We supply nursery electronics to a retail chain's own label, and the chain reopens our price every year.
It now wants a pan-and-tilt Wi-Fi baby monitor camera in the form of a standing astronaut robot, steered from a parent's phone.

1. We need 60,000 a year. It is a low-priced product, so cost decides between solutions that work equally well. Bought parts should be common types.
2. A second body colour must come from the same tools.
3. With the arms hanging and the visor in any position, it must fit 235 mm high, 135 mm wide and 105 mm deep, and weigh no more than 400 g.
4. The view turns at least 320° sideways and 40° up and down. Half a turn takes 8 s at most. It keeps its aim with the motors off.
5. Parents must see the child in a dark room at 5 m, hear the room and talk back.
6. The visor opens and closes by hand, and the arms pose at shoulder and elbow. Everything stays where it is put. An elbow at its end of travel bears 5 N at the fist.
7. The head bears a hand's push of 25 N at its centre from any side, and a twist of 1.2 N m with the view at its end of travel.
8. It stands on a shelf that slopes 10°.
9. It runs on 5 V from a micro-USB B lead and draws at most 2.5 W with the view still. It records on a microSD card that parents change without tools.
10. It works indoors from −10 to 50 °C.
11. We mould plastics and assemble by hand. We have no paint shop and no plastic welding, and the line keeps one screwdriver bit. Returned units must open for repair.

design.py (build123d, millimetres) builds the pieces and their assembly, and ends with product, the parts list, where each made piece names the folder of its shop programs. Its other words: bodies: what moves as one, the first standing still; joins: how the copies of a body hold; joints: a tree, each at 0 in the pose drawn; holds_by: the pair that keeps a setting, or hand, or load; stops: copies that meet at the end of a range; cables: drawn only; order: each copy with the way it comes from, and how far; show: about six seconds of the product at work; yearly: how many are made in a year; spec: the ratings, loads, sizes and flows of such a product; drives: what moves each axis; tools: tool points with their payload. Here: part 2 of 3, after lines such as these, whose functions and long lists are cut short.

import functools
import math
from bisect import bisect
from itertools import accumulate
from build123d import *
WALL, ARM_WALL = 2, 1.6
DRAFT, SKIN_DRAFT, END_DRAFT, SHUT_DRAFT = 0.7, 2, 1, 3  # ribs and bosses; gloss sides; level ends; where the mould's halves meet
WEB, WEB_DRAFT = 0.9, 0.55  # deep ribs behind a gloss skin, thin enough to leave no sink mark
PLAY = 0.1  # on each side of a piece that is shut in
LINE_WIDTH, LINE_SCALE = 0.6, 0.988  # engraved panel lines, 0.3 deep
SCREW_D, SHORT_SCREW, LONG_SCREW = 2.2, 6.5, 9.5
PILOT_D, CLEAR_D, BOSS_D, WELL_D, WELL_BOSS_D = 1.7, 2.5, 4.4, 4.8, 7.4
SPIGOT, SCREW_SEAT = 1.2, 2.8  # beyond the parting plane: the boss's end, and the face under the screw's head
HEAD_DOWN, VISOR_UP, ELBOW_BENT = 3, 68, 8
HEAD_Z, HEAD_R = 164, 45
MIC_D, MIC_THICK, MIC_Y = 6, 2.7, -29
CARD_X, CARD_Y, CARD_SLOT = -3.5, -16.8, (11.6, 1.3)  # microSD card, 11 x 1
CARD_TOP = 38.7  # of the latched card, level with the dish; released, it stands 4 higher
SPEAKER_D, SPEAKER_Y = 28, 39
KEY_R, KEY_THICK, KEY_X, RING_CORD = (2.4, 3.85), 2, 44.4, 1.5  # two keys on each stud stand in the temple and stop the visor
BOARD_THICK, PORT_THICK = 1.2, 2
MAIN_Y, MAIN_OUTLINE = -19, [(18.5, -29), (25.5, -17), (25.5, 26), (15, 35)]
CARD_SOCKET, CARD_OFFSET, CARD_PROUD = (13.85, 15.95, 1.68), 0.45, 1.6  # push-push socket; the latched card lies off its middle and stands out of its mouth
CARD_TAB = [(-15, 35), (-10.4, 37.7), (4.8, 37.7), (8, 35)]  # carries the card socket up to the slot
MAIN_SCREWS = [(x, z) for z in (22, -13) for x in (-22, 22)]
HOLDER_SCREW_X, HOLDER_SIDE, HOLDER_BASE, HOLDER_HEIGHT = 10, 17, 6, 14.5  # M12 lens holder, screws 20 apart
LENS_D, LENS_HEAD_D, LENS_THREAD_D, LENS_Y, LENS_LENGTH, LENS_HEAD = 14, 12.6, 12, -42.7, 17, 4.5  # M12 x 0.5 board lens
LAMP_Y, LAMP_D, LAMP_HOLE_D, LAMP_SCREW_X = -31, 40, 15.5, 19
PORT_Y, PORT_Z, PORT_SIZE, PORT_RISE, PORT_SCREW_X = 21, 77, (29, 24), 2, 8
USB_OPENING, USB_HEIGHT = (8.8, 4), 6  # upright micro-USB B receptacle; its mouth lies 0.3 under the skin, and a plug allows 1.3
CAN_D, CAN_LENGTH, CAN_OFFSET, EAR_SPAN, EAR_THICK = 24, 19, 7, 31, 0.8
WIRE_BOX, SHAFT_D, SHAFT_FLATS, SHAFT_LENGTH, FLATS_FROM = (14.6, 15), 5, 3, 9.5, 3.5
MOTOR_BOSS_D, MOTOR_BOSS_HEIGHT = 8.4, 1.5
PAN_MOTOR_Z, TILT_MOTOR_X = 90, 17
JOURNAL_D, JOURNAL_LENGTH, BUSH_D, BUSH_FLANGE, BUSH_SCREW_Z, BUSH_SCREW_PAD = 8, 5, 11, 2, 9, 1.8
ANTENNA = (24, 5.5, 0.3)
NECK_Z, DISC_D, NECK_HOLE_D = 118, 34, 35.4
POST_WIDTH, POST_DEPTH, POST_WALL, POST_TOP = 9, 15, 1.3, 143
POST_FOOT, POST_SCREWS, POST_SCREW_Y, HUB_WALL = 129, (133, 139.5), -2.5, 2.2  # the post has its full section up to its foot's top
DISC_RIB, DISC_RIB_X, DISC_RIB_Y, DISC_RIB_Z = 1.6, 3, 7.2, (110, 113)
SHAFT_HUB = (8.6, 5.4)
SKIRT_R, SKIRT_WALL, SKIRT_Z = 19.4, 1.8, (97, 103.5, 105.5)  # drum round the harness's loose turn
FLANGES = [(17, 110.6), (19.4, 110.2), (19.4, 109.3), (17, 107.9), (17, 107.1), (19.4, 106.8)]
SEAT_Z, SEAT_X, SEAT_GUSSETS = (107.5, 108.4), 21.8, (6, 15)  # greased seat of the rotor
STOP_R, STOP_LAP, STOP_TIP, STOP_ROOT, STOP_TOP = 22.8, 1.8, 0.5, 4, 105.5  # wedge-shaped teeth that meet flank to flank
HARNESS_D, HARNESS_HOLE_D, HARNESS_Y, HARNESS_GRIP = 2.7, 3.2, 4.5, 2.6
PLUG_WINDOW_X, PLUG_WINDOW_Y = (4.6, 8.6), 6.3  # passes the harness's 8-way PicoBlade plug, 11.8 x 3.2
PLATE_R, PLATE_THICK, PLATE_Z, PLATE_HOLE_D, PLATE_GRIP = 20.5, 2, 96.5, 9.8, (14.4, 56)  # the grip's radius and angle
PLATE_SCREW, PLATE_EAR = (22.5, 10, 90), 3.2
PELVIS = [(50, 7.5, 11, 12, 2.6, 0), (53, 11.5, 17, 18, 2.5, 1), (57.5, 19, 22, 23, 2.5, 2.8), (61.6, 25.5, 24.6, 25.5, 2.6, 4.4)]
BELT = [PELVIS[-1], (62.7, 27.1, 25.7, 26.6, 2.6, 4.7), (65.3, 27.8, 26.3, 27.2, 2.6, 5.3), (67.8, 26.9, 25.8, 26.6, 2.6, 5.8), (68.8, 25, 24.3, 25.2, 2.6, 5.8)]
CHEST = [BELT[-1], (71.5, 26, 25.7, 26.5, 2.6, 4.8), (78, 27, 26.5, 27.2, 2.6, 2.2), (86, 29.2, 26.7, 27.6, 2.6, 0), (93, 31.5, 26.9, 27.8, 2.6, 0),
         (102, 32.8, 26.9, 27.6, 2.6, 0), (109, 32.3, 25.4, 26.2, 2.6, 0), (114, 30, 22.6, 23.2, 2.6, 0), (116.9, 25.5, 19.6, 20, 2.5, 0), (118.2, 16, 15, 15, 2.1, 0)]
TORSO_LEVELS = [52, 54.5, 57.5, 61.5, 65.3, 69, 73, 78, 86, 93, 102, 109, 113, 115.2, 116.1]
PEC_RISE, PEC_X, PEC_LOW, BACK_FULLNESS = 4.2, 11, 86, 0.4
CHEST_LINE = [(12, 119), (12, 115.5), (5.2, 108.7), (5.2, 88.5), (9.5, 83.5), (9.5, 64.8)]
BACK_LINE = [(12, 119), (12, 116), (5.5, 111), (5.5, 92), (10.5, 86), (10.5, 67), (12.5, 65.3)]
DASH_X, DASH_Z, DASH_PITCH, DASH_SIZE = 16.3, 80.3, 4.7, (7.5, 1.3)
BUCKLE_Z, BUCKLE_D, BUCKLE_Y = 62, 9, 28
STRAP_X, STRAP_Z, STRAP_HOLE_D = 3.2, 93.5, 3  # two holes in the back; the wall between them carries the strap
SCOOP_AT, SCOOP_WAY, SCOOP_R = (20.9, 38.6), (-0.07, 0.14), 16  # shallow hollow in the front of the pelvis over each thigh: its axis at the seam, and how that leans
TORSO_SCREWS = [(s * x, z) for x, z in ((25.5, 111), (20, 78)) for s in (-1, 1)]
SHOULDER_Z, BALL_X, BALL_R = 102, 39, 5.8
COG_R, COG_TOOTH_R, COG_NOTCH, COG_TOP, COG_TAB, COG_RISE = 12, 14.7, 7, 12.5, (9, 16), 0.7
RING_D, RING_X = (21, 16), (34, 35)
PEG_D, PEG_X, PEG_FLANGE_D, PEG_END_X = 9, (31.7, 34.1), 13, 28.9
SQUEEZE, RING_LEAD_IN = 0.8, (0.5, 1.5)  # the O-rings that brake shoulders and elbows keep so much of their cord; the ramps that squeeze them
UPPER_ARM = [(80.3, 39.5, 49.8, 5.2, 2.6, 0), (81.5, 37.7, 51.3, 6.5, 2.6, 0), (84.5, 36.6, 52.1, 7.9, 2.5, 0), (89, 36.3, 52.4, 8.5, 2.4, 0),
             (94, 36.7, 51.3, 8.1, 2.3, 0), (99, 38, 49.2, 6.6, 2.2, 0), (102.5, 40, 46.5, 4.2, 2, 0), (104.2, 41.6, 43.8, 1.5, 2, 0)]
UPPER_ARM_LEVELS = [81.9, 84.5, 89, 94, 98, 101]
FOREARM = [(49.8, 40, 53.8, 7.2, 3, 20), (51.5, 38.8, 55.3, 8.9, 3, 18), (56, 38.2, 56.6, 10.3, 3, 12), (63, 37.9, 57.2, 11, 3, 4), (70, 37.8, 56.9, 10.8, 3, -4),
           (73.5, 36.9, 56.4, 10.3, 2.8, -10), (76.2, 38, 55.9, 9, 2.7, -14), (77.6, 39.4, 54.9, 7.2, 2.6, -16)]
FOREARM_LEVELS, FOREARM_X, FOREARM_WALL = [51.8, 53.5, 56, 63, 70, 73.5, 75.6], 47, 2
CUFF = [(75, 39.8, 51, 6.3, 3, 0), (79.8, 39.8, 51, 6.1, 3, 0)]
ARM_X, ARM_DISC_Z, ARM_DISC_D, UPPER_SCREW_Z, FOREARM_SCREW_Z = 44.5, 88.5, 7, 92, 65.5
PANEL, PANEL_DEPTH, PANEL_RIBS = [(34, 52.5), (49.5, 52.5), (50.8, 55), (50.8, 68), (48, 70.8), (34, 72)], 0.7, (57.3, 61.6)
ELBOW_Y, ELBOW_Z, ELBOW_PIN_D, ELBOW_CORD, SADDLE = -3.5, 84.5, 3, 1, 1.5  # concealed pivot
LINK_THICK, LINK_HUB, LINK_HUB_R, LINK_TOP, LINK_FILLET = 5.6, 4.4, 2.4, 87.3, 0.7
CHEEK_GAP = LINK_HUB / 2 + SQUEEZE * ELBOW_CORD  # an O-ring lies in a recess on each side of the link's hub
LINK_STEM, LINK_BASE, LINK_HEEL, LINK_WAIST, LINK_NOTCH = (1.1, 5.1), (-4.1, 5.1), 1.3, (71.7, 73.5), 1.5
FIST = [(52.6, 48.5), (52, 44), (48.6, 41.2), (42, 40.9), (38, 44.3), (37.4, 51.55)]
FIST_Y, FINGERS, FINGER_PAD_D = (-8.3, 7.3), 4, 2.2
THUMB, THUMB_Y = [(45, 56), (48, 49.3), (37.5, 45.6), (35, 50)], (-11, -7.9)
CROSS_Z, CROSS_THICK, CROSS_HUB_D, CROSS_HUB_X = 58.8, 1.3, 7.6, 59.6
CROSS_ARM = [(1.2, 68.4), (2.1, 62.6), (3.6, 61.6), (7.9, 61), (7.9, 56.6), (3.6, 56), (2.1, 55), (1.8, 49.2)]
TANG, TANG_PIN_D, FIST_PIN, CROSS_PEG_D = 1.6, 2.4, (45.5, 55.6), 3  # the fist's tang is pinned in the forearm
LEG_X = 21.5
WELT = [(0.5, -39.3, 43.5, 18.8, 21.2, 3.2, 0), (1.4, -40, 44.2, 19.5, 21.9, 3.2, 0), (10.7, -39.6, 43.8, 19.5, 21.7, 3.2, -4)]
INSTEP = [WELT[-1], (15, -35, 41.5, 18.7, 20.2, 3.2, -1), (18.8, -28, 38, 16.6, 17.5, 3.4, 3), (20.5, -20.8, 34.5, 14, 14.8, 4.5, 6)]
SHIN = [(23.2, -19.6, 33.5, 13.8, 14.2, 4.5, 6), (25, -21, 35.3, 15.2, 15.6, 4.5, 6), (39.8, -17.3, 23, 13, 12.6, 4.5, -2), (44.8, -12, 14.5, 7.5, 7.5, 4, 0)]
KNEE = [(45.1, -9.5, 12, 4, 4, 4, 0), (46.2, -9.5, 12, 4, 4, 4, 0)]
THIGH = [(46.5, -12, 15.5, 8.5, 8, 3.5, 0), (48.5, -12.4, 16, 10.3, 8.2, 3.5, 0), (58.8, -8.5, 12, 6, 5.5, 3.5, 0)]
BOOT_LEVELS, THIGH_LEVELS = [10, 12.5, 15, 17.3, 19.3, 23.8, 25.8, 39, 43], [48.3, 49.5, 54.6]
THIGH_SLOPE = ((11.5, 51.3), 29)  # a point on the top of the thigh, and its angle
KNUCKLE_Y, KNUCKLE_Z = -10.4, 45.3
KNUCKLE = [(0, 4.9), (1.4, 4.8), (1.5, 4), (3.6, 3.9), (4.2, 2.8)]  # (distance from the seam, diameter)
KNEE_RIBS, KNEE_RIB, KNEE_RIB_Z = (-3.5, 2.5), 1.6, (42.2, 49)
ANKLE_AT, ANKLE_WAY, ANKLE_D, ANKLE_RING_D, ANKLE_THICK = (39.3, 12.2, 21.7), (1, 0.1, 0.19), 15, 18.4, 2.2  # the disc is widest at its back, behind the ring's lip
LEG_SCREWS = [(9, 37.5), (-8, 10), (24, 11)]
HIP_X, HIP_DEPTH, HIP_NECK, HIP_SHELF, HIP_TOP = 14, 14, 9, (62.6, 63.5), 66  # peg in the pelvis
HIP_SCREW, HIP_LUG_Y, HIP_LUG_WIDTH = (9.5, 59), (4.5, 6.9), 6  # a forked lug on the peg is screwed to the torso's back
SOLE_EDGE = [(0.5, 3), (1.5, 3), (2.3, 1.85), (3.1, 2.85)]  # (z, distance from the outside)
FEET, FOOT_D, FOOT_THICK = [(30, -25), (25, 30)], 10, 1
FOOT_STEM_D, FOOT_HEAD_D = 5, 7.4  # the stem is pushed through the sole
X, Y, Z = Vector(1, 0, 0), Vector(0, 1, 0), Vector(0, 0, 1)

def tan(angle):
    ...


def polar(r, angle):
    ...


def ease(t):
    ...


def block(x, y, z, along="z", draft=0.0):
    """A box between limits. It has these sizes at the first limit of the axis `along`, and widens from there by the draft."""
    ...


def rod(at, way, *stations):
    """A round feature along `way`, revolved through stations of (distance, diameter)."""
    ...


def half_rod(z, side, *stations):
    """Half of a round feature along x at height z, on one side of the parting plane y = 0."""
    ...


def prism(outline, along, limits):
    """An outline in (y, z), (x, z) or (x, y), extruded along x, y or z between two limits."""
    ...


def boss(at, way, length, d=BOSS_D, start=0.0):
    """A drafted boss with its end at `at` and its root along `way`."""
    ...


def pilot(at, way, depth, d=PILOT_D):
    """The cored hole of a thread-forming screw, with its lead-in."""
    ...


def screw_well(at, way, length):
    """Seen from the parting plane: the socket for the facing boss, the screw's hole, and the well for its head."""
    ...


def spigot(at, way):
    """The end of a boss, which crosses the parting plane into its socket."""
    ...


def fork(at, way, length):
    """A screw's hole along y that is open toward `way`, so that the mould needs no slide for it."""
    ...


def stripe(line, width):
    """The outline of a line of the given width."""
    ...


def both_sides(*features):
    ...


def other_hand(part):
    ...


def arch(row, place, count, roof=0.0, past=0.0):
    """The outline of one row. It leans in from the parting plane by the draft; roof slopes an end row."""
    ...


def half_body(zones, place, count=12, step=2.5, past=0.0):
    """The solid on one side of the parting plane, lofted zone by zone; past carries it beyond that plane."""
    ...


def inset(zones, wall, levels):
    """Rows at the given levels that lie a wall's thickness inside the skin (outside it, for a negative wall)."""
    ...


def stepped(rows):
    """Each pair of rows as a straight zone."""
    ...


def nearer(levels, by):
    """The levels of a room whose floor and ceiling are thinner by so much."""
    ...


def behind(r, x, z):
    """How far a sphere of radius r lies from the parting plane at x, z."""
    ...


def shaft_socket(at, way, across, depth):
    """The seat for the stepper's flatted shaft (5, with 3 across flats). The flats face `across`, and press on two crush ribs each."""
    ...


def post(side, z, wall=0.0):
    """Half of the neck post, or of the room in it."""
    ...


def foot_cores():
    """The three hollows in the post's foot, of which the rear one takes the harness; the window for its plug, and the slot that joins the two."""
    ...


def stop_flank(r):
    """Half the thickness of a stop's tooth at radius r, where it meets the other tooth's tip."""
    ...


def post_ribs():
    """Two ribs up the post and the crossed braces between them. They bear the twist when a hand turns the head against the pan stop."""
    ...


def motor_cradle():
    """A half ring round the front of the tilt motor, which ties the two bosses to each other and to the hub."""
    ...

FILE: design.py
def make_neck_rotor():
    r, outside, ears = DISC_D / 2, -POST_WIDTH / 2, [(CAN_OFFSET, HEAD_Z + s * EAR_SPAN / 2) for s in (-1, 1)]
    socket_z, ear_x = PAN_MOTOR_Z + FLATS_FROM, TILT_MOTOR_X - EAR_THICK
    with BuildPart() as rotor:
        with BuildSketch(Plane((0, 0, 0), x_dir=-Y, z_dir=-X)):
            Polygon((0, NECK_Z + 0.1), (r - 0.6, NECK_Z + 0.1), (r, NECK_Z - 0.6), *FLANGES, (SKIRT_R, SKIRT_Z[0]), *zip((SKIRT_R - SKIRT_WALL, SKIRT_R - SKIRT_WALL - 0.1, r - 1.5), SKIRT_Z),
                    (r - 1.7, NECK_Z - WALL), (0, NECK_Z - WALL), align=None)
        revolve(axis=Axis.Z)
        add(prism([(-20, NECK_Z - 20 * tan(DRAFT)), (0, NECK_Z), (20, NECK_Z - 20 * tan(DRAFT)), (20, 125), (-20, 125)], "y", (-20, 20)), mode=Mode.SUBTRACT)
        # the stop's tooth, the hub on the pan shaft, and the ribs under the disc
        tooth = [(STOP_ROOT / 2, 0.8 - SKIRT_R), (STOP_ROOT / 2, 2 - STOP_R), (stop_flank(STOP_R), -STOP_R), (STOP_TIP / 2, -STOP_R - STOP_LAP)]
        add(prism([*tooth, *((-x, y) for x, y in tooth[::-1])], "z", (SKIRT_Z[0], STOP_TOP)))
        with BuildSketch(Plane.XY.offset(socket_z)):
            SlotOverall(*SHAFT_HUB)
        extrude(amount=NECK_Z - 1 - socket_z, taper=-WEB_DRAFT)
        add(block((1 - r, 0), (-DISC_RIB / 2, DISC_RIB / 2), (DISC_RIB_Z[0], NECK_Z - 1), "z", DRAFT))
        add([block((DISC_RIB_X, r - 2.5), (s * DISC_RIB_Y - DISC_RIB / 2, s * DISC_RIB_Y + DISC_RIB / 2), (DISC_RIB_Z[0], NECK_Z - 1), "z", DRAFT) for s in (-1, 1)])
        add(both_sides(block((DISC_RIB_X - DISC_RIB / 2, DISC_RIB_X + DISC_RIB / 2), (1.2 - r, r - 1.2), (DISC_RIB_Z[1], NECK_Z - 1), "z", DRAFT)))
        add(shaft_socket((0, 0, socket_z), Z, Y, SHAFT_LENGTH - FLATS_FROM + 0.3), mode=Mode.SUBTRACT)
        add([post(-1, (NECK_Z - 0.5, POST_TOP)), post(1, (NECK_Z - 0.5, POST_FOOT + 1))])
        above_foot = prism([(-9, POST_FOOT + 9 * tan(DRAFT)), (9, POST_FOOT - 9 * tan(DRAFT)), (9, POST_TOP + 1), (-9, POST_TOP + 1)], "y", (-9, 9))
        add(above_foot & (post(-1, (NECK_Z, POST_TOP + 1), POST_WALL) + block((0, 8), (-8, 8), (NECK_Z, POST_TOP + 1))), mode=Mode.SUBTRACT)
        # hub for the tilt motor, with the journal, the motor's cradle and the ribs that run down the post
        with BuildSketch(Plane.YZ.offset(outside)):
            Polygon((-3, POST_TOP - 6), (3, POST_TOP - 6), (POST_DEPTH / 2, POST_TOP), (CAN_OFFSET + 3.5, ears[0][1] - 1), (CAN_OFFSET + 3.5, ears[1][1] + 2), (CAN_OFFSET + 1.5, ears[1][1] + 3.8),
                    (CAN_OFFSET - 3, ears[1][1] + 3.8), (-POST_DEPTH / 2, HEAD_Z + 6), (-POST_DEPTH / 2, POST_TOP), align=None)
            add(Face(Wire.make_polygon([(-9, 130), (12, 130), (12, POST_TOP - 0.01), (-9, POST_TOP - 0.01)])), mode=Mode.SUBTRACT)
        extrude(amount=HUB_WALL)
        add(rod((outside, 0, HEAD_Z), -X, (-1, JOURNAL_D), (0, JOURNAL_D), (JOURNAL_LENGTH - 0.4, JOURNAL_D - PLAY), (JOURNAL_LENGTH, JOURNAL_D - 0.8)))
        add([boss((ear_x, y, z), -X, ear_x - outside - 1) for y, z in ears])
        add([motor_cradle(), post_ribs()])
        add([boss((POST_WIDTH / 2 - WALL, POST_SCREW_Y, z), -X, POST_WIDTH - WALL - 0.8) for z in POST_SCREWS])
        holes = [rod((outside, 0, HEAD_Z), -X, (-HUB_WALL - 1, JOURNAL_D - 2.9), (JOURNAL_LENGTH + 1, JOURNAL_D - 3.2)), *foot_cores()]
        holes += [block((0, POST_WIDTH), (HARNESS_Y - HARNESS_HOLE_D / 2, HARNESS_Y + HARNESS_HOLE_D / 2), (NECK_Z, POST_FOOT + 0.1), "x", DRAFT)]  # the harness is laid in here
        holes += [pilot((ear_x, y, z), -X, SHORT_SCREW + 2) for y, z in ears]
        holes += [rod((ear_x, y, z), -X, (SHORT_SCREW + 1, SCREW_D), (ear_x - outside + 1, SCREW_D + 0.4)) for y, z in ears]
        holes += [pilot((POST_WIDTH / 2 - WALL, POST_SCREW_Y, z), -X, 5.8) for z in POST_SCREWS]
        add(holes, mode=Mode.SUBTRACT)
    return rotor.part


def make_neck_cover():
    """Shuts the post once the harness lies in it. Its tongue grips the harness, and its foot fills the plug's window."""
    (near, far), floor = PLUG_WINDOW_X, NECK_Z - WALL
    side = (HARNESS_Y - HARNESS_HOLE_D / 2 + PLAY, HARNESS_Y + HARNESS_HOLE_D / 2 - PLAY)
    with BuildPart() as cover:
        add(post(1, (POST_FOOT + 2 * PLAY, POST_TOP)))
        pads = [boss((POST_WIDTH / 2 - WALL, POST_SCREW_Y, z), X, WALL) for z in POST_SCREWS]
        add(post(1, (NECK_Z - 1, POST_TOP + 1), POST_WALL) - pads, mode=Mode.SUBTRACT)
        tongue = block((HARNESS_GRIP - HARNESS_HOLE_D / 2, near + 1), side, (floor, POST_FOOT + 1.5))
        add(tongue & (post(1, (floor, POST_TOP)) + block((0, far), side, (floor, NECK_Z - PLAY))))
        add(block((near + PLAY, far - PLAY), (PLAY - PLUG_WINDOW_Y, PLUG_WINDOW_Y - PLAY), (floor, NECK_Z - PLAY), "x", -DRAFT))
        add([rod((0, POST_SCREW_Y, z), X, (1, CLEAR_D), (6, CLEAR_D)) for z in POST_SCREWS], mode=Mode.SUBTRACT)
    return cover.part


def make_motor_plate():
    """Floor of the harness's drum. The pan motor hangs under it, and its two ears are screwed to the torso's back."""
    (x, y, z), under, grip = PLATE_SCREW, PLATE_Z - PLATE_THICK, (*polar(*PLATE_GRIP), PLATE_Z)
    motor_ears = [(s * EAR_SPAN / 2, -CAN_OFFSET, PAN_MOTOR_Z) for s in (-1, 1)]
    with BuildPart() as plate:
        with BuildSketch(Plane.XY.offset(PLATE_Z)):
            Circle(PLATE_R)
            Polygon((x + PLATE_EAR, y + 0.1), (-x - PLATE_EAR, y + 0.1), (-x - PLATE_EAR, y - 4), (-PLATE_R, -2), (PLATE_R, -2), (x + PLATE_EAR, y - 4), align=None)
        extrude(amount=-PLATE_THICK)
        ear = block((x - 6, x + PLATE_EAR - PLAY), (y - PLATE_THICK + 0.03, y - 0.03), (z - PLATE_EAR, under + 0.5), "z", WEB_DRAFT)
        gusset = prism([(y - 1, z - PLATE_EAR + 0.5), (y - 1, under + 0.5), (-2, under + 0.5)], "x", (0, x)) & block((x - 5.5, x - 4.3), (-5, y), (z - 5, PLATE_Z), "z", WEB_DRAFT)
        add(both_sides((ear - fork(PLATE_SCREW, -Z, 4)) + gusset))
        add([*(boss(at, Z, under - PAN_MOTOR_Z + 1) for at in motor_ears), boss((0, 0, PAN_MOTOR_Z + 0.3), Z, under - PAN_MOTOR_Z, PLATE_HOLE_D + 2.6),
             boss((*grip[:2], under - 3), Z, 4, HARNESS_GRIP + 2.8)])
        holes = [pilot(at, Z, PLATE_Z - PAN_MOTOR_Z + 1) for at in motor_ears]
        holes += [rod((0, 0, PAN_MOTOR_Z), Z, (0, MOTOR_BOSS_D + 1.4), (0.6, MOTOR_BOSS_D + 2 * PLAY), (2.5, MOTOR_BOSS_D + 2 * PLAY), (3, PLATE_HOLE_D), (8, PLATE_HOLE_D + 0.15))]
        # the harness is pressed through a slot into a bell-mouthed sleeve that grips it
        holes += [rod(grip, -Z, (-0.2, HARNESS_GRIP + 1.6), (1, HARNESS_GRIP), (4.2, HARNESS_GRIP + 0.07), (5.2, HARNESS_GRIP + 0.9))]
        holes += [block((PLATE_GRIP[0], PLATE_R + 1), (-1, 1), (PLATE_Z + 0.1, under - 4), "z", DRAFT).rotate(Axis.Z, PLATE_GRIP[1])]
        add(holes, mode=Mode.SUBTRACT)
    return plate.part


# ---------------------------------------------------------------- torso (side -1 is the front)


def torso_place(side):
    """Rows to space: the belt line dips toward the middle, and the front swells into two chest plates."""
    def place(x, depth, z, dip):
        low = PEC_LOW + (abs(x) - PEC_X) ** 2 / 45
        swell = ease((z - low) / 7) * ease((NECK_Z - z) / 15) * ease((30 - abs(x)) / 14) * (0.75 + 0.25 * ease(abs(x) / 9))
        return Vector(x, side * (depth + (side < 0) * PEC_RISE * swell * ease(depth / 18)), z - dip * (1 - (x / 27) ** 2))
    return place


def torso_zones(side):
    return [[(z, -a, a, front if side < 0 else back, n + BACK_FULLNESS * (side > 0) * ease((112 - z) / 26), dip) for z, a, front, back, n, dip in zone]
            for zone in (PELVIS, BELT, CHEST)]


def hip_scoops(wall=0.0):
    """The hollows over the thighs; or those with the wall behind them."""
    (x, z), (inward, upward), d = SCOOP_AT, SCOOP_WAY, 2 * (SCOOP_R + wall)
    return both_sides(rod((x, 0, z), (inward, -1, upward), (-4, d), (27, d)))


def torso_room(side, wall=WALL):
    rows = inset(torso_zones(side), wall, nearer(TORSO_LEVELS, WALL - wall))
    return half_body([[(*rows[0][:5], 0), *rows[1:]]], torso_place(side), count=18, step=3, past=1)


def torso_notches(side):
    """Openings in the rim: the neck with the rotor's seat, the shoulders and the hips."""
    (_, top), _, (r, high), (root, low), (_, under), (_, lowest) = FLANGES
    seat = [(STOP_TOP, 2 * r + 0.6), (lowest + 0.35, 2 * r + 0.6), (under + 0.3, 2 * root + 0.3), (low + 0.05, 2 * root + 0.3), (high + 0.15, 2 * r + 0.6),
            (top + 1, 2 * r + 0.6), (top + 2, NECK_HOLE_D), (NECK_Z + 2, NECK_HOLE_D)]
    bore = rod((0, 0, SHOULDER_Z), X, (PEG_X[0] - 1, PEG_D + 2 * PLAY), (PEG_X[1], PEG_D + 2 * PLAY), (PEG_X[1] + 0.08, 2 * BALL_R + 0.5), (RING_X[1] + 0.2, 2 * BALL_R + 0.5),
               (RING_X[1] + 0.8, 2))
    (rise, run), face = RING_LEAD_IN, PEG_X[0] - PLAY
    ramp = prism([(face - 1, -side), (face + rise, -side), (face + rise, 0), (face - rise, 2 * side * run), (face - 1, 2 * side * run)], "z", (SHOULDER_Z - 7, SHOULDER_Z + 7))
    hip = block((HIP_X - PLAY, LEG_X + PLAY), (side * HIP_DEPTH / 2 - PLAY * (side < 0), -side), (48, HIP_SHELF[0] - 0.8), "y", SHUT_DRAFT)  # the peg is drawn against the back
    neck = block((HIP_X - PLAY, LEG_X + PLAY), (side * (HIP_NECK / 2 + PLAY), -side), (HIP_SHELF[0] - 0.5, HIP_SHELF[1] + 0.5), "y", 2 * SHUT_DRAFT)
    return [rod((0, 0, 0), Z, *seat), *both_sides(bore, ramp, hip, neck)]


def usb_opening():
    with BuildPart() as opening:
        with BuildSketch(Plane((0, PORT_Y + 2, PORT_Z), x_dir=X, z_dir=Y)):
            RectangleRounded(*USB_OPENING, 1.2)
        extrude(amount=10)
    return opening.part


def torso_half(side):
    way, (screw_x, screw_z), (hip_x, hip_z) = Y * side, TORSO_SCREWS[1], HIP_SCREW
    skin = half_body(torso_zones(side), torso_place(side), count=24 if side < 0 else 16)
    with BuildPart() as room:
        add(torso_room(side))
        add(both_sides(rod((0, 0, SHOULDER_Z), X, (26, RING_D[0] - 3.5), (PEG_X[0] - 0.2, RING_D[0] - 3.5), (PEG_X[0], 2))))
        # the rotor's seat: a thin shelf in three lengths, hung from the shoulders on gussets and tied to the upper screws' bosses
        starts = [side * (behind(FLANGES[0][0], x, 0) - 0.5) for x in SEAT_GUSSETS]
        ribs = [block((-SEAT_GUSSETS[1], SEAT_GUSSETS[1]), (starts[1], 34 * side), SEAT_Z, "y", WEB_DRAFT)]
        ribs += both_sides(block((SEAT_GUSSETS[1], SEAT_X if side < 0 else screw_x), (-0.5 * side, 34 * side), SEAT_Z, "y", WEB_DRAFT),
                           *(block((x - WEB / 2, x + WEB / 2), (y, 34 * side), (SEAT_Z[1] - 0.2, NECK_Z), "y", WEB_DRAFT) for x, y in zip(SEAT_GUSSETS, starts)),
                           block((hip_x - WEB / 2, 30), (-0.5 * side, 30 * side), HIP_SHELF, "y", WEB_DRAFT))
        ribs += [boss((x, 0, z), way, 32, BOSS_D if side < 0 else WELL_BOSS_D, -2) for x, z in TORSO_SCREWS]
        if side < 0:
            ribs += hip_scoops(WALL)
            run, rise = screw_x - SEAT_X + 0.3, screw_z - sum(SEAT_Z) / 2
            tie = block((screw_x - math.hypot(run, rise), screw_x), (0.5, -34), (screw_z - WEB / 2, screw_z + WEB / 2), "y", WEB_DRAFT)
            ribs += both_sides(tie.rotate(Axis((screw_x, 0, screw_z), -Y), math.degrees(math.atan2(rise, run))))
        else:
            root = stop_flank(STOP_R + STOP_LAP)
            tooth = [(STOP_TIP / 2, STOP_R), (root, STOP_R + STOP_LAP), (root + 0.1, 32)]
            ribs += [prism([*tooth, *((-x, y) for x, y in tooth[::-1])], "z", (SKIRT_Z[0], SEAT_Z[0] + 0.3))]
            ribs += both_sides(boss((PORT_SCREW_X, PORT_Y, PORT_Z), Y, 10), boss(PLATE_SCREW, Y, 15), boss((hip_x, HIP_LUG_Y[1], hip_z), Y, 20),
                               block((hip_x - WEB / 2 + 0.1, hip_x + WEB / 2 + 0.1), (HIP_LUG_Y[1] + 0.3, 30), (hip_z, HIP_SHELF[0] + 0.3), "y", WEB_DRAFT))
        add(ribs, mode=Mode.SUBTRACT)
    with BuildPart() as cog:
        with BuildSketch(Plane.YZ.offset(24)):
            with Locations((0, SHOULDER_Z)):
                Circle(COG_TOOTH_R)
                Rectangle(40, 2 * COG_NOTCH, mode=Mode.SUBTRACT)
                Circle(COG_R)
                Rectangle(*COG_TAB, align=(Align.CENTER, Align.MAX))
            with Locations((0, SHOULDER_Z + COG_TOP)):
                Rectangle(40, 10, align=(Align.CENTER, Align.MIN), mode=Mode.SUBTRACT)
        extrude(amount=14)
        add(skin.translate(X * COG_RISE), mode=Mode.INTERSECT)
    with BuildPart() as lines:
        with BuildSketch(Plane.XZ.offset(-side * 10)):
            Polygon(*stripe(CHEST_LINE if side < 0 else BACK_LINE, LINE_WIDTH), align=None)
            if side < 0:
                with Locations(*((DASH_X, DASH_Z - k * DASH_PITCH) for k in range(3))):
                    SlotOverall(*DASH_SIZE, rotation=8)
            mirror(about=Plane.YZ)
        extrude(amount=-side * 25)
        add(skin.scale(LINE_SCALE, about=(0, 0, 92)), mode=Mode.SUBTRACT)
    with BuildPart() as half:
        add(skin)
        add(lines.part, mode=Mode.SUBTRACT)
        add(both_sides(cog.part))
        add(both_sides(half_rod(SHOULDER_Z, side, (27, RING_D[0]), (RING_X[0] - 0.6, RING_D[0]), (RING_X[0] - 0.2, RING_D[0] - 0.8), (RING_X[0], RING_D[1]),
                                (RING_X[1] - 0.4, RING_D[1]), (RING_X[1] - 0.1, RING_D[1] - 0.7), (RING_X[1], 8))))
        if side < 0:
            add(hip_scoops(), mode=Mode.SUBTRACT)
            add(rod((0, -BUCKLE_Y, BUCKLE_Z), Y, (0.7, 3), (0, 4.6), (0, BUCKLE_D - 1.4), (0.7, BUCKLE_D), (5, BUCKLE_D + 0.3)))
            add(prism([(-6.5, BUCKLE_Z - 0.6), (0, BUCKLE_Z - 4.2), (6.5, BUCKLE_Z - 0.6), (0, BUCKLE_Z + 4.2)], "y", (-BUCKLE_Y + 1.3, -BUCKLE_Y + 4.6)))
        add(room.part, mode=Mode.SUBTRACT)
        add(torso_notches(side), mode=Mode.SUBTRACT)
        if side < 0:
            add([spigot((x, 0, z), Y) for x, z in TORSO_SCREWS])
            add([pilot((x, SPIGOT, z), -Y, 13 if z > SHOULDER_Z else 17) for x, z in TORSO_SCREWS], mode=Mode.SUBTRACT)
        else:
            add([screw_well((x, 0, z), Y, 32) for x, z in TORSO_SCREWS], mode=Mode.SUBTRACT)
            pilots = [pilot((PORT_SCREW_X, PORT_Y, PORT_Z), Y, 5), pilot(PLATE_SCREW, Y, 7.3), pilot((hip_x, HIP_LUG_Y[1], hip_z), Y, 15.5)]
            strap_hole = rod((STRAP_X, PORT_Y, STRAP_Z), Y, (0, STRAP_HOLE_D), (10, STRAP_HOLE_D + 0.2))
            add([usb_opening(), *both_sides(*pilots, strap_hole)], mode=Mode.SUBTRACT)
    return half.part


def make_torso_front():
    return torso_half(-1)


def make_torso_back():
    return torso_half(1)


# ---------------------------------------------------------------- arms (side -1 is the front)


def arm_place(side):
    return lambda x, depth, z, rise: Vector(x, side * depth, z + rise / 100 * (FOREARM_X - x))


def upper_arm_room(side, wall=ARM_WALL):
    r = BALL_R - wall
    with BuildPart() as room:
        add(half_body([inset([UPPER_ARM], wall, nearer(UPPER_ARM_LEVELS, ARM_WALL - wall))], arm_place(side), step=2, past=1))
        add(rod((0, 0, SHOULDER_Z), X, (PEG_END_X - 1, PEG_D - 2 * wall), (PEG_X[1] + 1, PEG_D - 2 * wall), (PEG_X[1] + 2.3, 2 * r), (BALL_X, 2 * r),
                (BALL_X + 0.5 * r, 1.73 * r), (BALL_X + 0.87 * r, r)))
    return room.part


def link_slot(side):
    """The opening under the elbow, whose mouth leans for the mould's shut-off. Its front end stops the fully bent link."""
    width, end = (ARM_X - CHEEK_GAP, ARM_X + CHEEK_GAP), ELBOW_Y - LINK_HEEL if side < 0 else LINK_STEM[1] + 2 * PLAY
    return block(width, (end, -side), (78, UPPER_ARM_LEVELS[0]), "y", SHUT_DRAFT) + block(width, (end, -side), (81, ELBOW_Z - 1))


@functools.cache
def upper_arm_half(side):
    cheeks = [(ARM_X + s * CHEEK_GAP, ARM_X + s * (CHEEK_GAP + SADDLE)) for s in (-1, 1)]
    at, outer, flange = (ARM_X, 0, UPPER_SCREW_Z), UPPER_ARM[3][2], PEG_X[0] - PLAY - SQUEEZE * RING_CORD
    reach, pin_r, (rise, run) = CHEEK_GAP + SADDLE + 0.2, ELBOW_PIN_D / 2 + PLAY, RING_LEAD_IN
    with BuildPart() as room:
        add(upper_arm_room(side))
        ribs = [block(x, (-2 * PLAY, -10) if side < 0 else (-2, 10), (79, UPPER_SCREW_Z - 1), "y", WEB_DRAFT) for x in cheeks]
        if side > 0:  # the straight link's top meets this rib
            ribs += [block((ARM_X - 1.2, ARM_X + 1.2), (2.5, 10), (LINK_TOP + 0.02, UPPER_SCREW_Z - 2), "y", WEB_DRAFT)]
        add([*ribs, boss(at, Y * side, 10, BOSS_D if side < 0 else WELL_BOSS_D, -2)], mode=Mode.SUBTRACT)
    with BuildPart() as shoulder:
        with BuildSketch(Plane.XZ):
            with BuildLine():
                neck = Polyline((BALL_X + BALL_R, 0), (PEG_END_X - 0.1, 0), (PEG_END_X + 0.1, PEG_FLANGE_D / 2), (flange - 0.03, PEG_FLANGE_D / 2), (flange + 0.03, PEG_D / 2),
                                (PEG_X[1] + 0.04, PEG_D / 2), (PEG_X[1] + 0.12, BALL_R), (BALL_X, BALL_R))
                RadiusArc(neck @ 1, neck @ 0, BALL_R)
            make_face()
        revolve(axis=Axis((0, 0, 0), (-side, 0, 0)), revolution_arc=180)
    with BuildPart() as half:
        add(half_body([UPPER_ARM], arm_place(side), step=1.5))
        add(shoulder.part.translate(Z * SHOULDER_Z))
        add(half_rod(ARM_DISC_Z, side, (outer - 1.5, ARM_DISC_D), (outer + 0.1, ARM_DISC_D), (outer + 0.45, ARM_DISC_D - 0.8), (outer + 0.5, ARM_DISC_D - 2.6),
                     (outer + 0.85, ARM_DISC_D - 3.2), (outer + 0.95, 1)))
        add(room.part, mode=Mode.SUBTRACT)
        if side < 0:  # the pins slide into forks, whose ramps squeeze the O-rings
            add(spigot(at, Y))
            ramps = [(CHEEK_GAP - rise, -2 * run), (CHEEK_GAP + rise, 0)]
            holes = [pilot((ARM_X, SPIGOT, UPPER_SCREW_Z), -Y, 7.5), block((ARM_X - reach, ARM_X + reach), (ELBOW_Y, 0), (ELBOW_Z - pin_r, ELBOW_Z + pin_r), "y", SHUT_DRAFT),
                     prism([*((ARM_X + x, y) for x, y in ramps), *((ARM_X - x, y) for x, y in ramps[::-1])], "z", (ELBOW_Z - 2.7, ELBOW_Z + 3)),
                     rod((ARM_X, ELBOW_Y, ELBOW_Z), X, *((s * (CHEEK_GAP - 0.05), 2 * LINK_HUB_R + 0.4) for s in (-1, 1)))]
        else:  # two fingers shut the forks, clear of the O-rings
            add([block((ARM_X + s * (CHEEK_GAP + 0.25), ARM_X + s * (CHEEK_GAP + SADDLE)), (ELBOW_Y + 1, 0.5), (ELBOW_Z - pin_r + PLAY, ELBOW_Z + pin_r - PLAY)) for s in (-1, 1)])
            holes = [screw_well(at, Y, 12)]
        add([*holes, rod((ARM_X, ELBOW_Y, ELBOW_Z), X, (-reach, 2 * pin_r), (reach, 2 * pin_r)), link_slot(side)], mode=Mode.SUBTRACT)
    return half.part


def make_elbow_link():
    """Locked in the forearm; its pins turn in the upper arm's forks."""
    (stem, back), (front, _), (low, high), top, end = LINK_STEM, LINK_BASE, LINK_WAIST, CUFF[-1][0] - 0.1, CHEEK_GAP + SADDLE - PLAY
    pivot, recess_d = (ARM_X, ELBOW_Y, ELBOW_Z), ELBOW_PIN_D + 2 * ELBOW_CORD + 0.3
    with BuildPart() as link:
        with BuildSketch(Plane.YZ.offset(ARM_X)) as outline:
            Polygon((ELBOW_Y, ELBOW_Z + LINK_HUB_R), (stem, LINK_TOP), (back - 0.5, LINK_TOP), (back, ELBOW_Z), (back, high), (back - LINK_NOTCH, high), (back - LINK_NOTCH, low),
                    (back, low), (back, low - 1.7), (front, low - 1.7), (front, low), (front + LINK_NOTCH, low), (front + LINK_NOTCH, high), (front, high), (front, top),
                    (stem, top), (stem, ELBOW_Z - LINK_HEEL), (ELBOW_Y, ELBOW_Z - LINK_HEEL), align=None)
            fillet([v for v in outline.vertices() if abs(v.X - stem) < 0.01 and v.Y < ELBOW_Z], LINK_FILLET)
            with Locations((ELBOW_Y, ELBOW_Z)):
                Circle(LINK_HUB_R)
            with Locations(((front + back) / 2, high + 1)):
                SlotOverall(6, 2.4, rotation=90, mode=Mode.SUBTRACT)
        extrude(amount=LINK_THICK / 2, both=True)
        for s in (-1, 1):  # the O-ring's recess, and a dimple that cores out the crank
            add([rod(pivot, X * s, (LINK_HUB / 2, recess_d), (LINK_THICK, recess_d)), rod((ARM_X, 2.7, ELBOW_Z + 0.4), X * s, (1.4, 1.6), (LINK_THICK / 2, 2))], mode=Mode.SUBTRACT)
        add(rod(pivot, X, (-end, ELBOW_PIN_D - 0.5), (0.3 - end, ELBOW_PIN_D), (end - 0.3, ELBOW_PIN_D), (end, ELBOW_PIN_D - 0.5)))
    return link.part


def forearm_body(side, wall, past=0.0):
    """The forearm's skin moved in by wall, or out, if that is negative."""
    return half_body([inset([FOREARM], wall, [FOREARM[0][0] + wall, *(r[0] for r in FOREARM[1:-1] if r[0] > FOREARM[0][0] + wall + 0.4), FOREARM[-1][0] - wall])],
                     arm_place(side), step=2, past=past)

def forearm_room(side, wall=FOREARM_WALL):
    with BuildPart() as room:
        add(half_body([inset([FOREARM], wall, nearer(FOREARM_LEVELS, FOREARM_WALL - wall))], arm_place(side), step=2, past=1))
        add(block((41.5, 49), (-side, LINK_BASE[side > 0] + 0.3 * side), (74, CUFF[-1][0] - 1.6), "y", -END_DRAFT))
    return room.part


def forearm_notches(side):
    """Openings in the rim for the link, the fist's tang and the peg of the cross."""
    width, (low, high) = (ARM_X - LINK_THICK / 2 - PLAY, ARM_X + LINK_THICK / 2 + PLAY), LINK_WAIST
    tang, base = (side * (TANG / 2 + PLAY), -side), LINK_BASE[side > 0] + side * PLAY
    return [block(width, (base, -side), (high + 1, 82), "y", SHUT_DRAFT), block(width, (base - side * LINK_NOTCH, -side), (low - 1, high + 1), "y", DRAFT),
            block((FIST_PIN[0] - 3.3, FIST_PIN[0] + 3.3), tang, (47, FIST_PIN[1] + 3.2)), rod((0, 0, CROSS_Z), X, (53, CROSS_PEG_D + PLAY), (60, CROSS_PEG_D + PLAY))]


def thumb_room(gap):
    centre = [sum(p[k] for p in THUMB) / 4 for k in (0, 1)]
    return prism([(x + math.copysign(gap, x - centre[0]), z + math.copysign(gap, z - centre[1])) for x, z in THUMB], "y", (THUMB_Y[1] + gap, -15))


@functools.cache
def forearm_half(side):
    at, pin = (ARM_X, 0, FOREARM_SCREW_Z), (FIST_PIN[0], 0, FIST_PIN[1])
    with BuildPart() as room:
        add(forearm_room(side))
        ribs = [boss(at, Y * side, 12, BOSS_D if side < 0 else WELL_BOSS_D, -2), boss(pin, Y * side, 12, BOSS_D + 0.4, -2),
                block((34, 60), (-2 * side, 12 * side), (LINK_WAIST[0] + PLAY, LINK_WAIST[1] - PLAY), "y", 0.55)]
        add([*ribs, thumb_room(1.2)] if side < 0 else ribs, mode=Mode.SUBTRACT)
    with BuildPart() as panel:
        with BuildSketch(Plane.XZ.offset(side)):
            Polygon(*PANEL, align=None)
            with Locations(*((37, z) for z in PANEL_RIBS)):
                SlotOverall(13, 2.4, mode=Mode.SUBTRACT)
        extrude(amount=-side * 15)
        add(forearm_body(side, PANEL_DEPTH, past=2), mode=Mode.SUBTRACT)
    with BuildPart() as half:
        add(half_body([FOREARM], arm_place(side), step=2))
        add(panel.part, mode=Mode.SUBTRACT)
        add(half_body([CUFF], arm_place(side)))
        if side > 0:
            add(prism([(4, 75.5), (8.4, 75.6), (8.4, 78), (7.2, 79.6), (4, 79.7)], "x", (ARM_X - 3.8, ARM_X + 3.8)))
        add(room.part, mode=Mode.SUBTRACT)
        add(forearm_notches(side), mode=Mode.SUBTRACT)
        if side < 0:
            add(thumb_room(0.2), mode=Mode.SUBTRACT)
            add(spigot(at, Y))
            add([pilot((ARM_X, SPIGOT, FOREARM_SCREW_Z), -Y, 9.5), rod(pin, -Y, (0, TANG_PIN_D + 0.15), (6, TANG_PIN_D))], mode=Mode.SUBTRACT)
        else:
            add(rod(pin, -Y, (-1.5, TANG_PIN_D), (2.4, TANG_PIN_D - 0.05), (2.8, TANG_PIN_D - 0.6)))
            add(screw_well(at, Y, 14), mode=Mode.SUBTRACT)
    return half.part


def tang_hole():
    return rod((FIST_PIN[0], 0, FIST_PIN[1]), Y, (-TANG, TANG_PIN_D + PLAY), (40, TANG_PIN_D + PLAY))


@functools.cache
def make_left_fist():
    (front, back), top = FIST_Y, FIST[-1][1] + 1
    pitch = (back - front) / FINGERS
    with BuildPart() as fist:
        add(prism(FIST, "y", FIST_Y))
        add(prism([(front, top), (front + 0.4, 43), (front + 1.6, 40.5), (back - 1.6, 40.5), (back - 0.4, 43), (back, top)], "x", (30, 60)), mode=Mode.INTERSECT)
        for k in range(1, FINGERS):  # creases between the fingers
            for a, b in zip(FIST[2:], FIST[3:]):
                a, b = (Vector(x, front + k * pitch, z) for x, z in (a, b))
                with BuildSketch(Plane(a - (b - a).normalized() * 0.6, x_dir=Y, z_dir=b - a)):
                    RegularPolygon(0.6, 4)
                extrude(amount=(b - a).length + 1.2, mode=Mode.SUBTRACT)
        (x, z), (tip_x, tip_z) = FIST[3:5]
        add(prism([(x + 1.4, z - 0.2), (x + 2.6, z - 0.2), (x + 2, z + 0.45)], "y", (front - 1, back + 1)), mode=Mode.SUBTRACT)  # crease across the fingers
        along = Vector(tip_x - x, 0, tip_z - z)
        for k in range(FINGERS):  # a pad on each knuckle
            add(rod(Vector(x, front + (k + 0.5) * pitch, z) + along * 0.68, along.cross(Y), (-0.2, FINGER_PAD_D + 0.4), (0.35, FINGER_PAD_D - 0.7), (0.45, 1)))
        hollow = prism([(50.6, top), (50.3, 44.8), (48, 43), (42.7, 42.8), (39.7, 45.3), (39.3, top)], "y", FIST_Y)
        add(hollow & block((30, 60), (front + 2.2, back - 2.2), (42, top), "z", 2), mode=Mode.SUBTRACT)
        with BuildSketch(Plane.XZ.offset(-THUMB_Y[1])):
            Polygon(*THUMB, align=None)
        extrude(amount=THUMB_Y[1] - THUMB_Y[0], taper=10)
        upper, lower = Edge.make_line(THUMB[0], THUMB[3]), Edge.make_line(THUMB[1], THUMB[2])
        for line in ([(upper @ t + lower @ t) / 2 for t in (0, 1)], *([upper @ t, lower @ t] for t in (0.4, 0.7))):  # creases along and across the thumb
            add(prism(stripe([(p.X, p.Y) for p in line], 0.4), "y", (THUMB_Y[0] - 1, THUMB_Y[0] + 0.2)), mode=Mode.SUBTRACT)
        add(block((FIST_PIN[0] - 3, FIST_PIN[0] + 3), (-TANG / 2 + 0.1, TANG / 2 - 0.1), (FIST_PIN[1] + 3, 42), "z", DRAFT))
        add(tang_hole(), mode=Mode.SUBTRACT)
    return fist.part


def make_cross_trim():
    outer = FOREARM[3][2]
    with BuildPart() as cross:
        add(prism([*CROSS_ARM, *((-y, z) for y, z in CROSS_ARM[::-1])], "x", (52, 62)))
        add(forearm_body(1, -CROSS_THICK) + forearm_body(-1, -CROSS_THICK), mode=Mode.INTERSECT)
        add(rod((0, 0, CROSS_Z), X, (outer - 1, CROSS_HUB_D), (CROSS_HUB_X - 0.9, CROSS_HUB_D - 0.2), (CROSS_HUB_X - 0.5, CROSS_HUB_D - 1), (CROSS_HUB_X - 0.5, CROSS_HUB_D - 2.6),
                (CROSS_HUB_X - 0.1, CROSS_HUB_D - 3.2), (CROSS_HUB_X, 1)))
        add([rod((0, y, CROSS_Z + z), X, (outer - 1, 1.9), (outer + 1.2, 1.8), (outer + 1.6, 1)) for y, z in (polar(4.3, 45 + 90 * k) for k in range(4))])
        add(forearm_body(1, -0.08) + forearm_body(-1, -0.08), mode=Mode.SUBTRACT)
        add(rod((0, 0, CROSS_Z), X, (outer - 3.3, CROSS_PEG_D - 0.7), (outer - 2.9, CROSS_PEG_D - 0.07), (outer + 0.5, CROSS_PEG_D)))
    return cross.part


def make_left_upper_arm_front():
    return upper_arm_half(-1)


def make_left_upper_arm_back():
    return upper_arm_half(1)


def make_right_upper_arm_front():
    return other_hand(upper_arm_half(-1))


def make_right_upper_arm_back():
    return other_hand(upper_arm_half(1))


def make_left_forearm_front():
    return forearm_half(-1)


def make_left_forearm_back():
    return forearm_half(1)


def make_right_forearm_front():
    return other_hand(forearm_half(-1))


def make_right_forearm_back():
    return other_hand(forearm_half(1))


def make_right_fist():
    return other_hand(make_left_fist())


# ---------------------------------------------------------------- legs (side -1 is the inner half)


def leg_place(side):
    """Rows to space: the foot narrows toward the heel, and its creases slope."""
    def place(y, reach, z, fall):
        narrow = (0.3 if side > 0 else 0.03) * ease((y + 20) / 75) * ease((34 - z) / 30)
        return Vector(LEG_X + side * reach * (1 - narrow * (reach > 0)), y, z - fall / 100 * y)
    return place


def leg_zones(side):
    zones = [*stepped(WELT), INSTEP, *stepped([INSTEP[-1], *SHIN, *KNEE, *THIGH])]
    return [[(z, y0, y1, inner if side < 0 else outer, n, fall) for z, y0, y1, inner, outer, n, fall in zone] for zone in zones]


def welt_row(side, z, gap):
    """A level row, `gap` inside the wall round the sole."""
    _, y0, y1, inner, outer, n, _ = WELT[1]
    return z, y0 + gap, y1 - gap, (inner if side < 0 else outer) - gap * (1.15 if side > 0 else 1), n, 0


def above_thigh(gap=0.0):
    """All that lies above the sloping top of the thigh, which follows the pelvis."""
    (x, z), angle = THIGH_SLOPE
    return prism([(0, z - gap - x * tan(angle)), (40, z - gap + (40 - x) * tan(angle)), (40, 80), (0, 80)], "y", (-16, 20)) & block((8, 32), (-20, 25), (47.5, 85))


def hip_peg(wall=0.0):
    """The peg that the pelvis shuts in, or the room in it."""
    x, (low, high) = (LEG_X + bool(wall), HIP_X + wall), HIP_SHELF
    parts = [(HIP_DEPTH, (50 + wall, low - 0.25 - wall)), (HIP_NECK, (low - 3, HIP_TOP - 0.1 - wall))] + [(HIP_DEPTH, (high + 0.15, HIP_TOP))] * (not wall)
    return [block(x, (wall - depth / 2, depth / 2 - wall), z, "x", -0.55) for depth, z in parts]


def hip_lug():
    """The fork by which the peg is screwed to the torso's back."""
    (x, z), (front, back) = HIP_SCREW, HIP_LUG_Y
    lug = block((x - 3, HIP_X + 0.5), (front + 0.03, back - 0.03), (z - HIP_LUG_WIDTH / 2, z + HIP_LUG_WIDTH / 2), "x", WEB_DRAFT)
    return lug - fork((x, back, z), -X, 4)


def ankle_plane(depth=0.0):
    return Plane(ANKLE_AT, z_dir=ANKLE_WAY).offset(-depth)


def leg_room(side, wall=WALL):
    zones, less = leg_zones(side), WALL - wall
    groove = [(-1, SOLE_EDGE[0][1]), *SOLE_EDGE[1:], (3.7, SOLE_EDGE[-1][1]), (4.9, WALL)]
    boot = [*(welt_row(side, z, gap - less) for z, gap in groove), *inset(zones, wall, nearer(BOOT_LEVELS, less))]
    with BuildPart() as room:
        add(half_body(stepped(inset(zones, wall, nearer(THIGH_LEVELS, less))), leg_place(side), past=1))
        add(above_thigh(wall * 1.15), mode=Mode.SUBTRACT)
        add(half_body(stepped(boot), leg_place(side), count=24, past=1))
        _, y0, y1, reach, *_ = KNEE[0]
        add(block((LEG_X - side, LEG_X + side * (reach - wall)), (y0 + wall + 1, y1 - wall - 1), (42, 49.2), "x", -END_DRAFT))
        if side < 0:
            add(hip_peg(wall))
        else:
            add(boss((45, *ANKLE_AT[1:]), -X, 20, ANKLE_RING_D - 2 * (wall - 0.8)).split(ankle_plane(ANKLE_THICK - WALL + wall), Keep.BOTTOM))
    return room.part


@functools.cache
def leg_half(side):
    way, screws = X * side, [(LEG_X, y, z) for y, z in LEG_SCREWS]
    ribs = [block((LEG_X + 1.8, LEG_X - 16), (y - KNEE_RIB / 2, y + KNEE_RIB / 2), KNEE_RIB_Z, "x", DRAFT) for y in KNEE_RIBS if side < 0]  # they reach into the outer half
    with BuildPart() as half:
        add(half_body(leg_zones(side), leg_place(side), count=24))
        add(above_thigh(), mode=Mode.SUBTRACT)
        add(rod((LEG_X, KNUCKLE_Y, KNUCKLE_Z), way, *KNUCKLE))
        if side < 0:
            add([*hip_peg(), hip_lug()])
            lead_in = block((LEG_X + 1, HIP_X - 1), (-0.75, 0.75), (-0.75, 0.75), "x", DRAFT).rotate(Axis.X, 45)  # of the groove for the shelf
            add([lead_in.translate((0, s * HIP_DEPTH / 2, sum(HIP_SHELF) / 2)) for s in (-1, 1)], mode=Mode.SUBTRACT)
        else:
            add(boss((45, *ANKLE_AT[1:]), -X, 14, ANKLE_RING_D).split(ankle_plane(0.4), Keep.BOTTOM))
        add(leg_room(side) - [boss(at, way, 25, BOSS_D if side > 0 else WELL_BOSS_D, -2) for at in screws] - ribs, mode=Mode.SUBTRACT)
        if side < 0:
            add([rib & block((LEG_X - 1, LEG_X + 3), (-20, 20), (30, 60)) for rib in ribs])
            add([screw_well(at, way, 25) for at in screws], mode=Mode.SUBTRACT)
        else:
            add([spigot(at, -X) for at in screws])
            add([pilot((LEG_X - SPIGOT, y, z), X, 11.5 if z > 30 else 15.5) for y, z in LEG_SCREWS], mode=Mode.SUBTRACT)
            add(rod(ankle_plane(ANKLE_THICK).origin, ANKLE_WAY, (-0.1, ANKLE_D + 0.18), (3, ANKLE_D - 1.53)), mode=Mode.SUBTRACT)
    return half.part


def make_ankle_disc():
    with BuildPart() as disc:
        with BuildSketch(Plane.XZ):
            Polygon((0, 0), (ANKLE_D / 2, 0), (ANKLE_D / 2 - 0.55, ANKLE_THICK - 0.2), (ANKLE_D / 2 - 0.75, ANKLE_THICK), (0, ANKLE_THICK), align=None)
        revolve(axis=Axis.Z)
    return disc.part


@functools.cache
def make_left_sole():
    """Its V-shaped edge lies in a groove in both leg halves."""
    with BuildPart() as sole:
        add(Solid.make_loft([Wire([arch(welt_row(side, z, gap + 2 * PLAY), leg_place(side), 24) for side in (-1, 1)]) for z, gap in SOLE_EDGE], ruled=True))
        with BuildSketch(Plane.XY.offset(FOOT_THICK)):
            with Locations(*FEET):
                Circle(FOOT_D / 2 + 0.2)
        extrude(amount=-FOOT_THICK, mode=Mode.SUBTRACT)
        add([rod((x, y, 0), Z, (0, FOOT_STEM_D + 2 * PLAY), (4, FOOT_STEM_D + PLAY)) for x, y in FEET], mode=Mode.SUBTRACT)
    return sole.part


def make_left_leg_inner():
    return leg_half(-1)


def make_left_leg_outer():
    return leg_half(1)


def make_right_leg_inner():
    return other_hand(leg_half(-1))


def make_right_leg_outer():
    return other_hand(leg_half(1))


def make_right_sole():
    return other_hand(make_left_sole())


# ---------------------------------------------------------------- boards

BOARD_HOLE_D = 2.4
MAIN_CORNERS = [*MAIN_OUTLINE, *((-x, y) for x, y in [*CARD_TAB[1:], *MAIN_OUTLINE[::-1]])]  # the board's x runs against the head's
CARD_MOUTH = (-CARD_X - CARD_OFFSET, CARD_TOP - CARD_PROUD)
MAIN_HOLES = [*MAIN_SCREWS, (-HOLDER_SCREW_X, 0), (HOLDER_SCREW_X, 0)]
LAMP_CORNERS = [(LAMP_SCREW_X + 3.5, -3.5), (LAMP_SCREW_X + 3.5, 3.5), *(polar(LAMP_D / 2 + 0.5, a) for a in (35, 55, 78, 102, 125, 145)),
                (-LAMP_SCREW_X - 3.5, 3.5), (-LAMP_SCREW_X - 3.5, -3.5), *(polar(LAMP_D / 2 + 0.5, a) for a in (215, 235, 258, 282, 305, 325))]
LAMP_HOLES = [(-LAMP_SCREW_X, 0), (LAMP_SCREW_X, 0)]
PORT_CORNERS = [(sx * PORT_SIZE[0] / 2, PORT_RISE + sy * PORT_SIZE[1] / 2) for sx, sy in ((1, -1), (1, 1), (-1, 1), (-1, -1))]
PORT_HOLES = [(-PORT_SCREW_X, 0), (PORT_SCREW_X, 0)]


def bare_board(corners, holes, thickness, opening=0.0):
    with BuildPart() as board:
        with BuildSketch():
            Polygon(*corners, align=None)
            with Locations(*holes):
                Circle(BOARD_HOLE_D / 2, mode=Mode.SUBTRACT)
            if opening:
                Circle(opening / 2, mode=Mode.SUBTRACT)
        extrude(amount=thickness)
    return board.part


def make_main_board():
    return bare_board(MAIN_CORNERS, MAIN_HOLES, BOARD_THICK)


def make_lamp_board():
    return bare_board(LAMP_CORNERS, LAMP_HOLES, BOARD_THICK, LAMP_HOLE_D)


def make_port_board():
    return bare_board(PORT_CORNERS, PORT_HOLES, PORT_THICK)


# ---------------------------------------------------------------- bought parts


def make_screw(length):
    with BuildPart() as screw:
        add(rod((0, 0, 0), Z, (-length, 0.4), (1.76 - length, SCREW_D), (0, SCREW_D), (0, 4.2), (1.06, 4.2), (1.83, 2.8)))
        with BuildSketch(Plane.XY.offset(0.85)):
            Rectangle(2.2, 0.5)
            Rectangle(0.5, 2.2)
        extrude(amount=1, mode=Mode.SUBTRACT)
    return screw.part


def make_stepper():
    with BuildPart() as case:
        with BuildSketch():
            with Locations((CAN_OFFSET, 0)):
                Circle(CAN_D / 2)
                Rectangle(WIRE_BOX[1], WIRE_BOX[0], align=(Align.MIN, Align.CENTER))
        extrude(amount=-CAN_LENGTH)
        with BuildSketch():
            with Locations((CAN_OFFSET, 0)):
                SlotCenterToCenter(EAR_SPAN, 6.5, rotation=90)
                with GridLocations(0, EAR_SPAN, 1, 2):
                    Circle(1.35, mode=Mode.SUBTRACT)
        extrude(amount=-EAR_THICK)
        Cylinder(MOTOR_BOSS_D / 2, MOTOR_BOSS_HEIGHT, align=(Align.CENTER, Align.CENTER, Align.MIN))
        Cylinder(SHAFT_D / 2 + 0.03, 8, mode=Mode.SUBTRACT)
    return case.part


def make_stepper_shaft():
    with BuildPart() as shaft:
        add(rod((0, 0, 0), Z, (-3.95, SHAFT_D), (SHAFT_LENGTH - 0.3, SHAFT_D), (SHAFT_LENGTH, SHAFT_D - 0.6)))
        add([block((-3, 3), (s * SHAFT_FLATS / 2, s * 3), (FLATS_FROM, SHAFT_LENGTH + 1)) for s in (-1, 1)], mode=Mode.SUBTRACT)
    return shaft.part


def make_card_socket():
    """With its mouth at y = 0, and the channel for a microSD card, 15 x 11 x 1, that is pushed 0.8 past its latch."""
    with BuildPart() as socket:
        Box(*CARD_SOCKET, align=(Align.CENTER, Align.MAX, Align.MIN))
        with BuildSketch(Plane.XZ):
            with Locations((CARD_OFFSET, CARD_Y - MAIN_Y - BOARD_THICK)):
                Rectangle(11 + PLAY, 1 + PLAY)
        extrude(amount=15 - CARD_PROUD + 0.8, mode=Mode.SUBTRACT)
    return socket.part


def make_lens_holder():
    with BuildPart() as holder:
        with BuildSketch():
            RectangleRounded(HOLDER_SIDE, HOLDER_SIDE, 1.5)
            SlotCenterToCenter(2 * HOLDER_SCREW_X, 4.6)
            with GridLocations(2 * HOLDER_SCREW_X, 0, 2, 1):
                Circle(PILOT_D / 2, mode=Mode.SUBTRACT)
        extrude(amount=HOLDER_BASE)
        Cylinder(LENS_D / 2, HOLDER_HEIGHT, align=(Align.CENTER, Align.CENTER, Align.MIN))
        add([block((-7, 7), (-7, 7), (0, 3)), rod((0, 0, 0), Z, (2, 8), (HOLDER_BASE, 8), (HOLDER_BASE, LENS_THREAD_D), (HOLDER_HEIGHT, LENS_THREAD_D))], mode=Mode.SUBTRACT)
    return holder.part


def make_lens():
    with BuildPart() as barrel:
        add(rod((0, 0, 0), Z, (-LENS_LENGTH, LENS_THREAD_D), (-LENS_HEAD - 3, LENS_THREAD_D), (-LENS_HEAD - 3, LENS_D), (-3, LENS_D), (-3, LENS_HEAD_D), (0, LENS_HEAD_D)))
        add(rod((0, 0, 0), Z, (-LENS_LENGTH, 5), (-2.5, 5), (-2.5, 7), (-1.1, 7), (-0.8, 6.2), (-0.6, 6.2), (0, 9.5)), mode=Mode.SUBTRACT)
    return barrel.part


def make_lens_glass():
    with BuildPart() as glass:
        with BuildSketch(Plane.XZ):
            with BuildLine():
                edge = Polyline((0, -0.3), (0, -2.5), (3.5, -2.5), (3.5, -1.1))
                ThreePointArc(edge @ 1, (1.8, -0.5), edge @ 0)
            make_face()
        revolve(axis=Axis.Z)
    return glass.part


def make_speaker():
    with BuildPart() as speaker:
        add(rod((0, 0, 0), Z, (-5, 13), (-3, 13), (-2.4, SPEAKER_D - 4), (-2.4, SPEAKER_D), (0, SPEAKER_D)))
        add(rod((0, 0, 0), Z, (-1.5, 10), (-0.4, SPEAKER_D - 3), (0, SPEAKER_D - 3)), mode=Mode.SUBTRACT)
    return speaker.part


def make_microphone():
    with BuildPart() as capsule:
        Cylinder(MIC_D / 2, MIC_THICK, align=(Align.CENTER, Align.CENTER, Align.MIN))
    return capsule.part


def make_antenna():
    with BuildPart() as strip:
        Box(*ANTENNA, align=(Align.CENTER, Align.CENTER, Align.MIN))
    return strip.part


def make_o_ring(bore, cord):
    with BuildPart() as ring:
        Torus((bore + cord) / 2, cord / 2)
    return ring.part


def make_foot_pad():
    catch = SOLE_EDGE[-1][0] - FOOT_THICK + 0.05
    with BuildPart() as pad:
        add(rod((0, 0, 0), Z, (-FOOT_THICK, FOOT_D - 1.6), (0, FOOT_D), (0, FOOT_STEM_D), (catch, FOOT_STEM_D), (catch, FOOT_HEAD_D), (catch + 0.8, FOOT_HEAD_D),
                (catch + 3, FOOT_STEM_D - 1)))
    return pad.part


# ---------------------------------------------------------------- places

HEAD = Location((0, 0, HEAD_Z), (HEAD_DOWN, 0, 0))
ELBOW = Location((0, ELBOW_Y, ELBOW_Z), (-ELBOW_BENT, 0, 0)) * Location((0, -ELBOW_Y, -ELBOW_Z))


def facing(at, way, across=None):
    """Puts a piece's origin at `at`, with its z along `way`."""
    return Plane(at, x_dir=across, z_dir=way).location


PAN_MOTOR = facing((0, 0, PAN_MOTOR_Z), Z, -Y)
TILT_MOTOR = facing((TILT_MOTOR_X, 0, HEAD_Z), X, Y)
MAIN = HEAD * facing((0, MAIN_Y, 0), Y, -X)
LAMP = HEAD * facing((0, LAMP_Y + BOARD_THICK, 0), -Y, X)
PORT = facing((0, PORT_Y, PORT_Z), -Y, X)
ANKLES = [facing((s * p.X, p.Y, p.Z), (s * ANKLE_WAY[0], *ANKLE_WAY[1:])) for p in [ankle_plane(ANKLE_THICK - 0.05).origin] for s in (1, -1)]


def head(x, y, z):
    return list((HEAD * Location((x, y, z))).position)


def head_way(x, y, z):
    return list(Vector(head(x, y, z)) - Z * HEAD_Z)


def forearm_way(x, y, z):
    return list(Vector(x, y, z).rotate(Axis.X, -ELBOW_BENT))
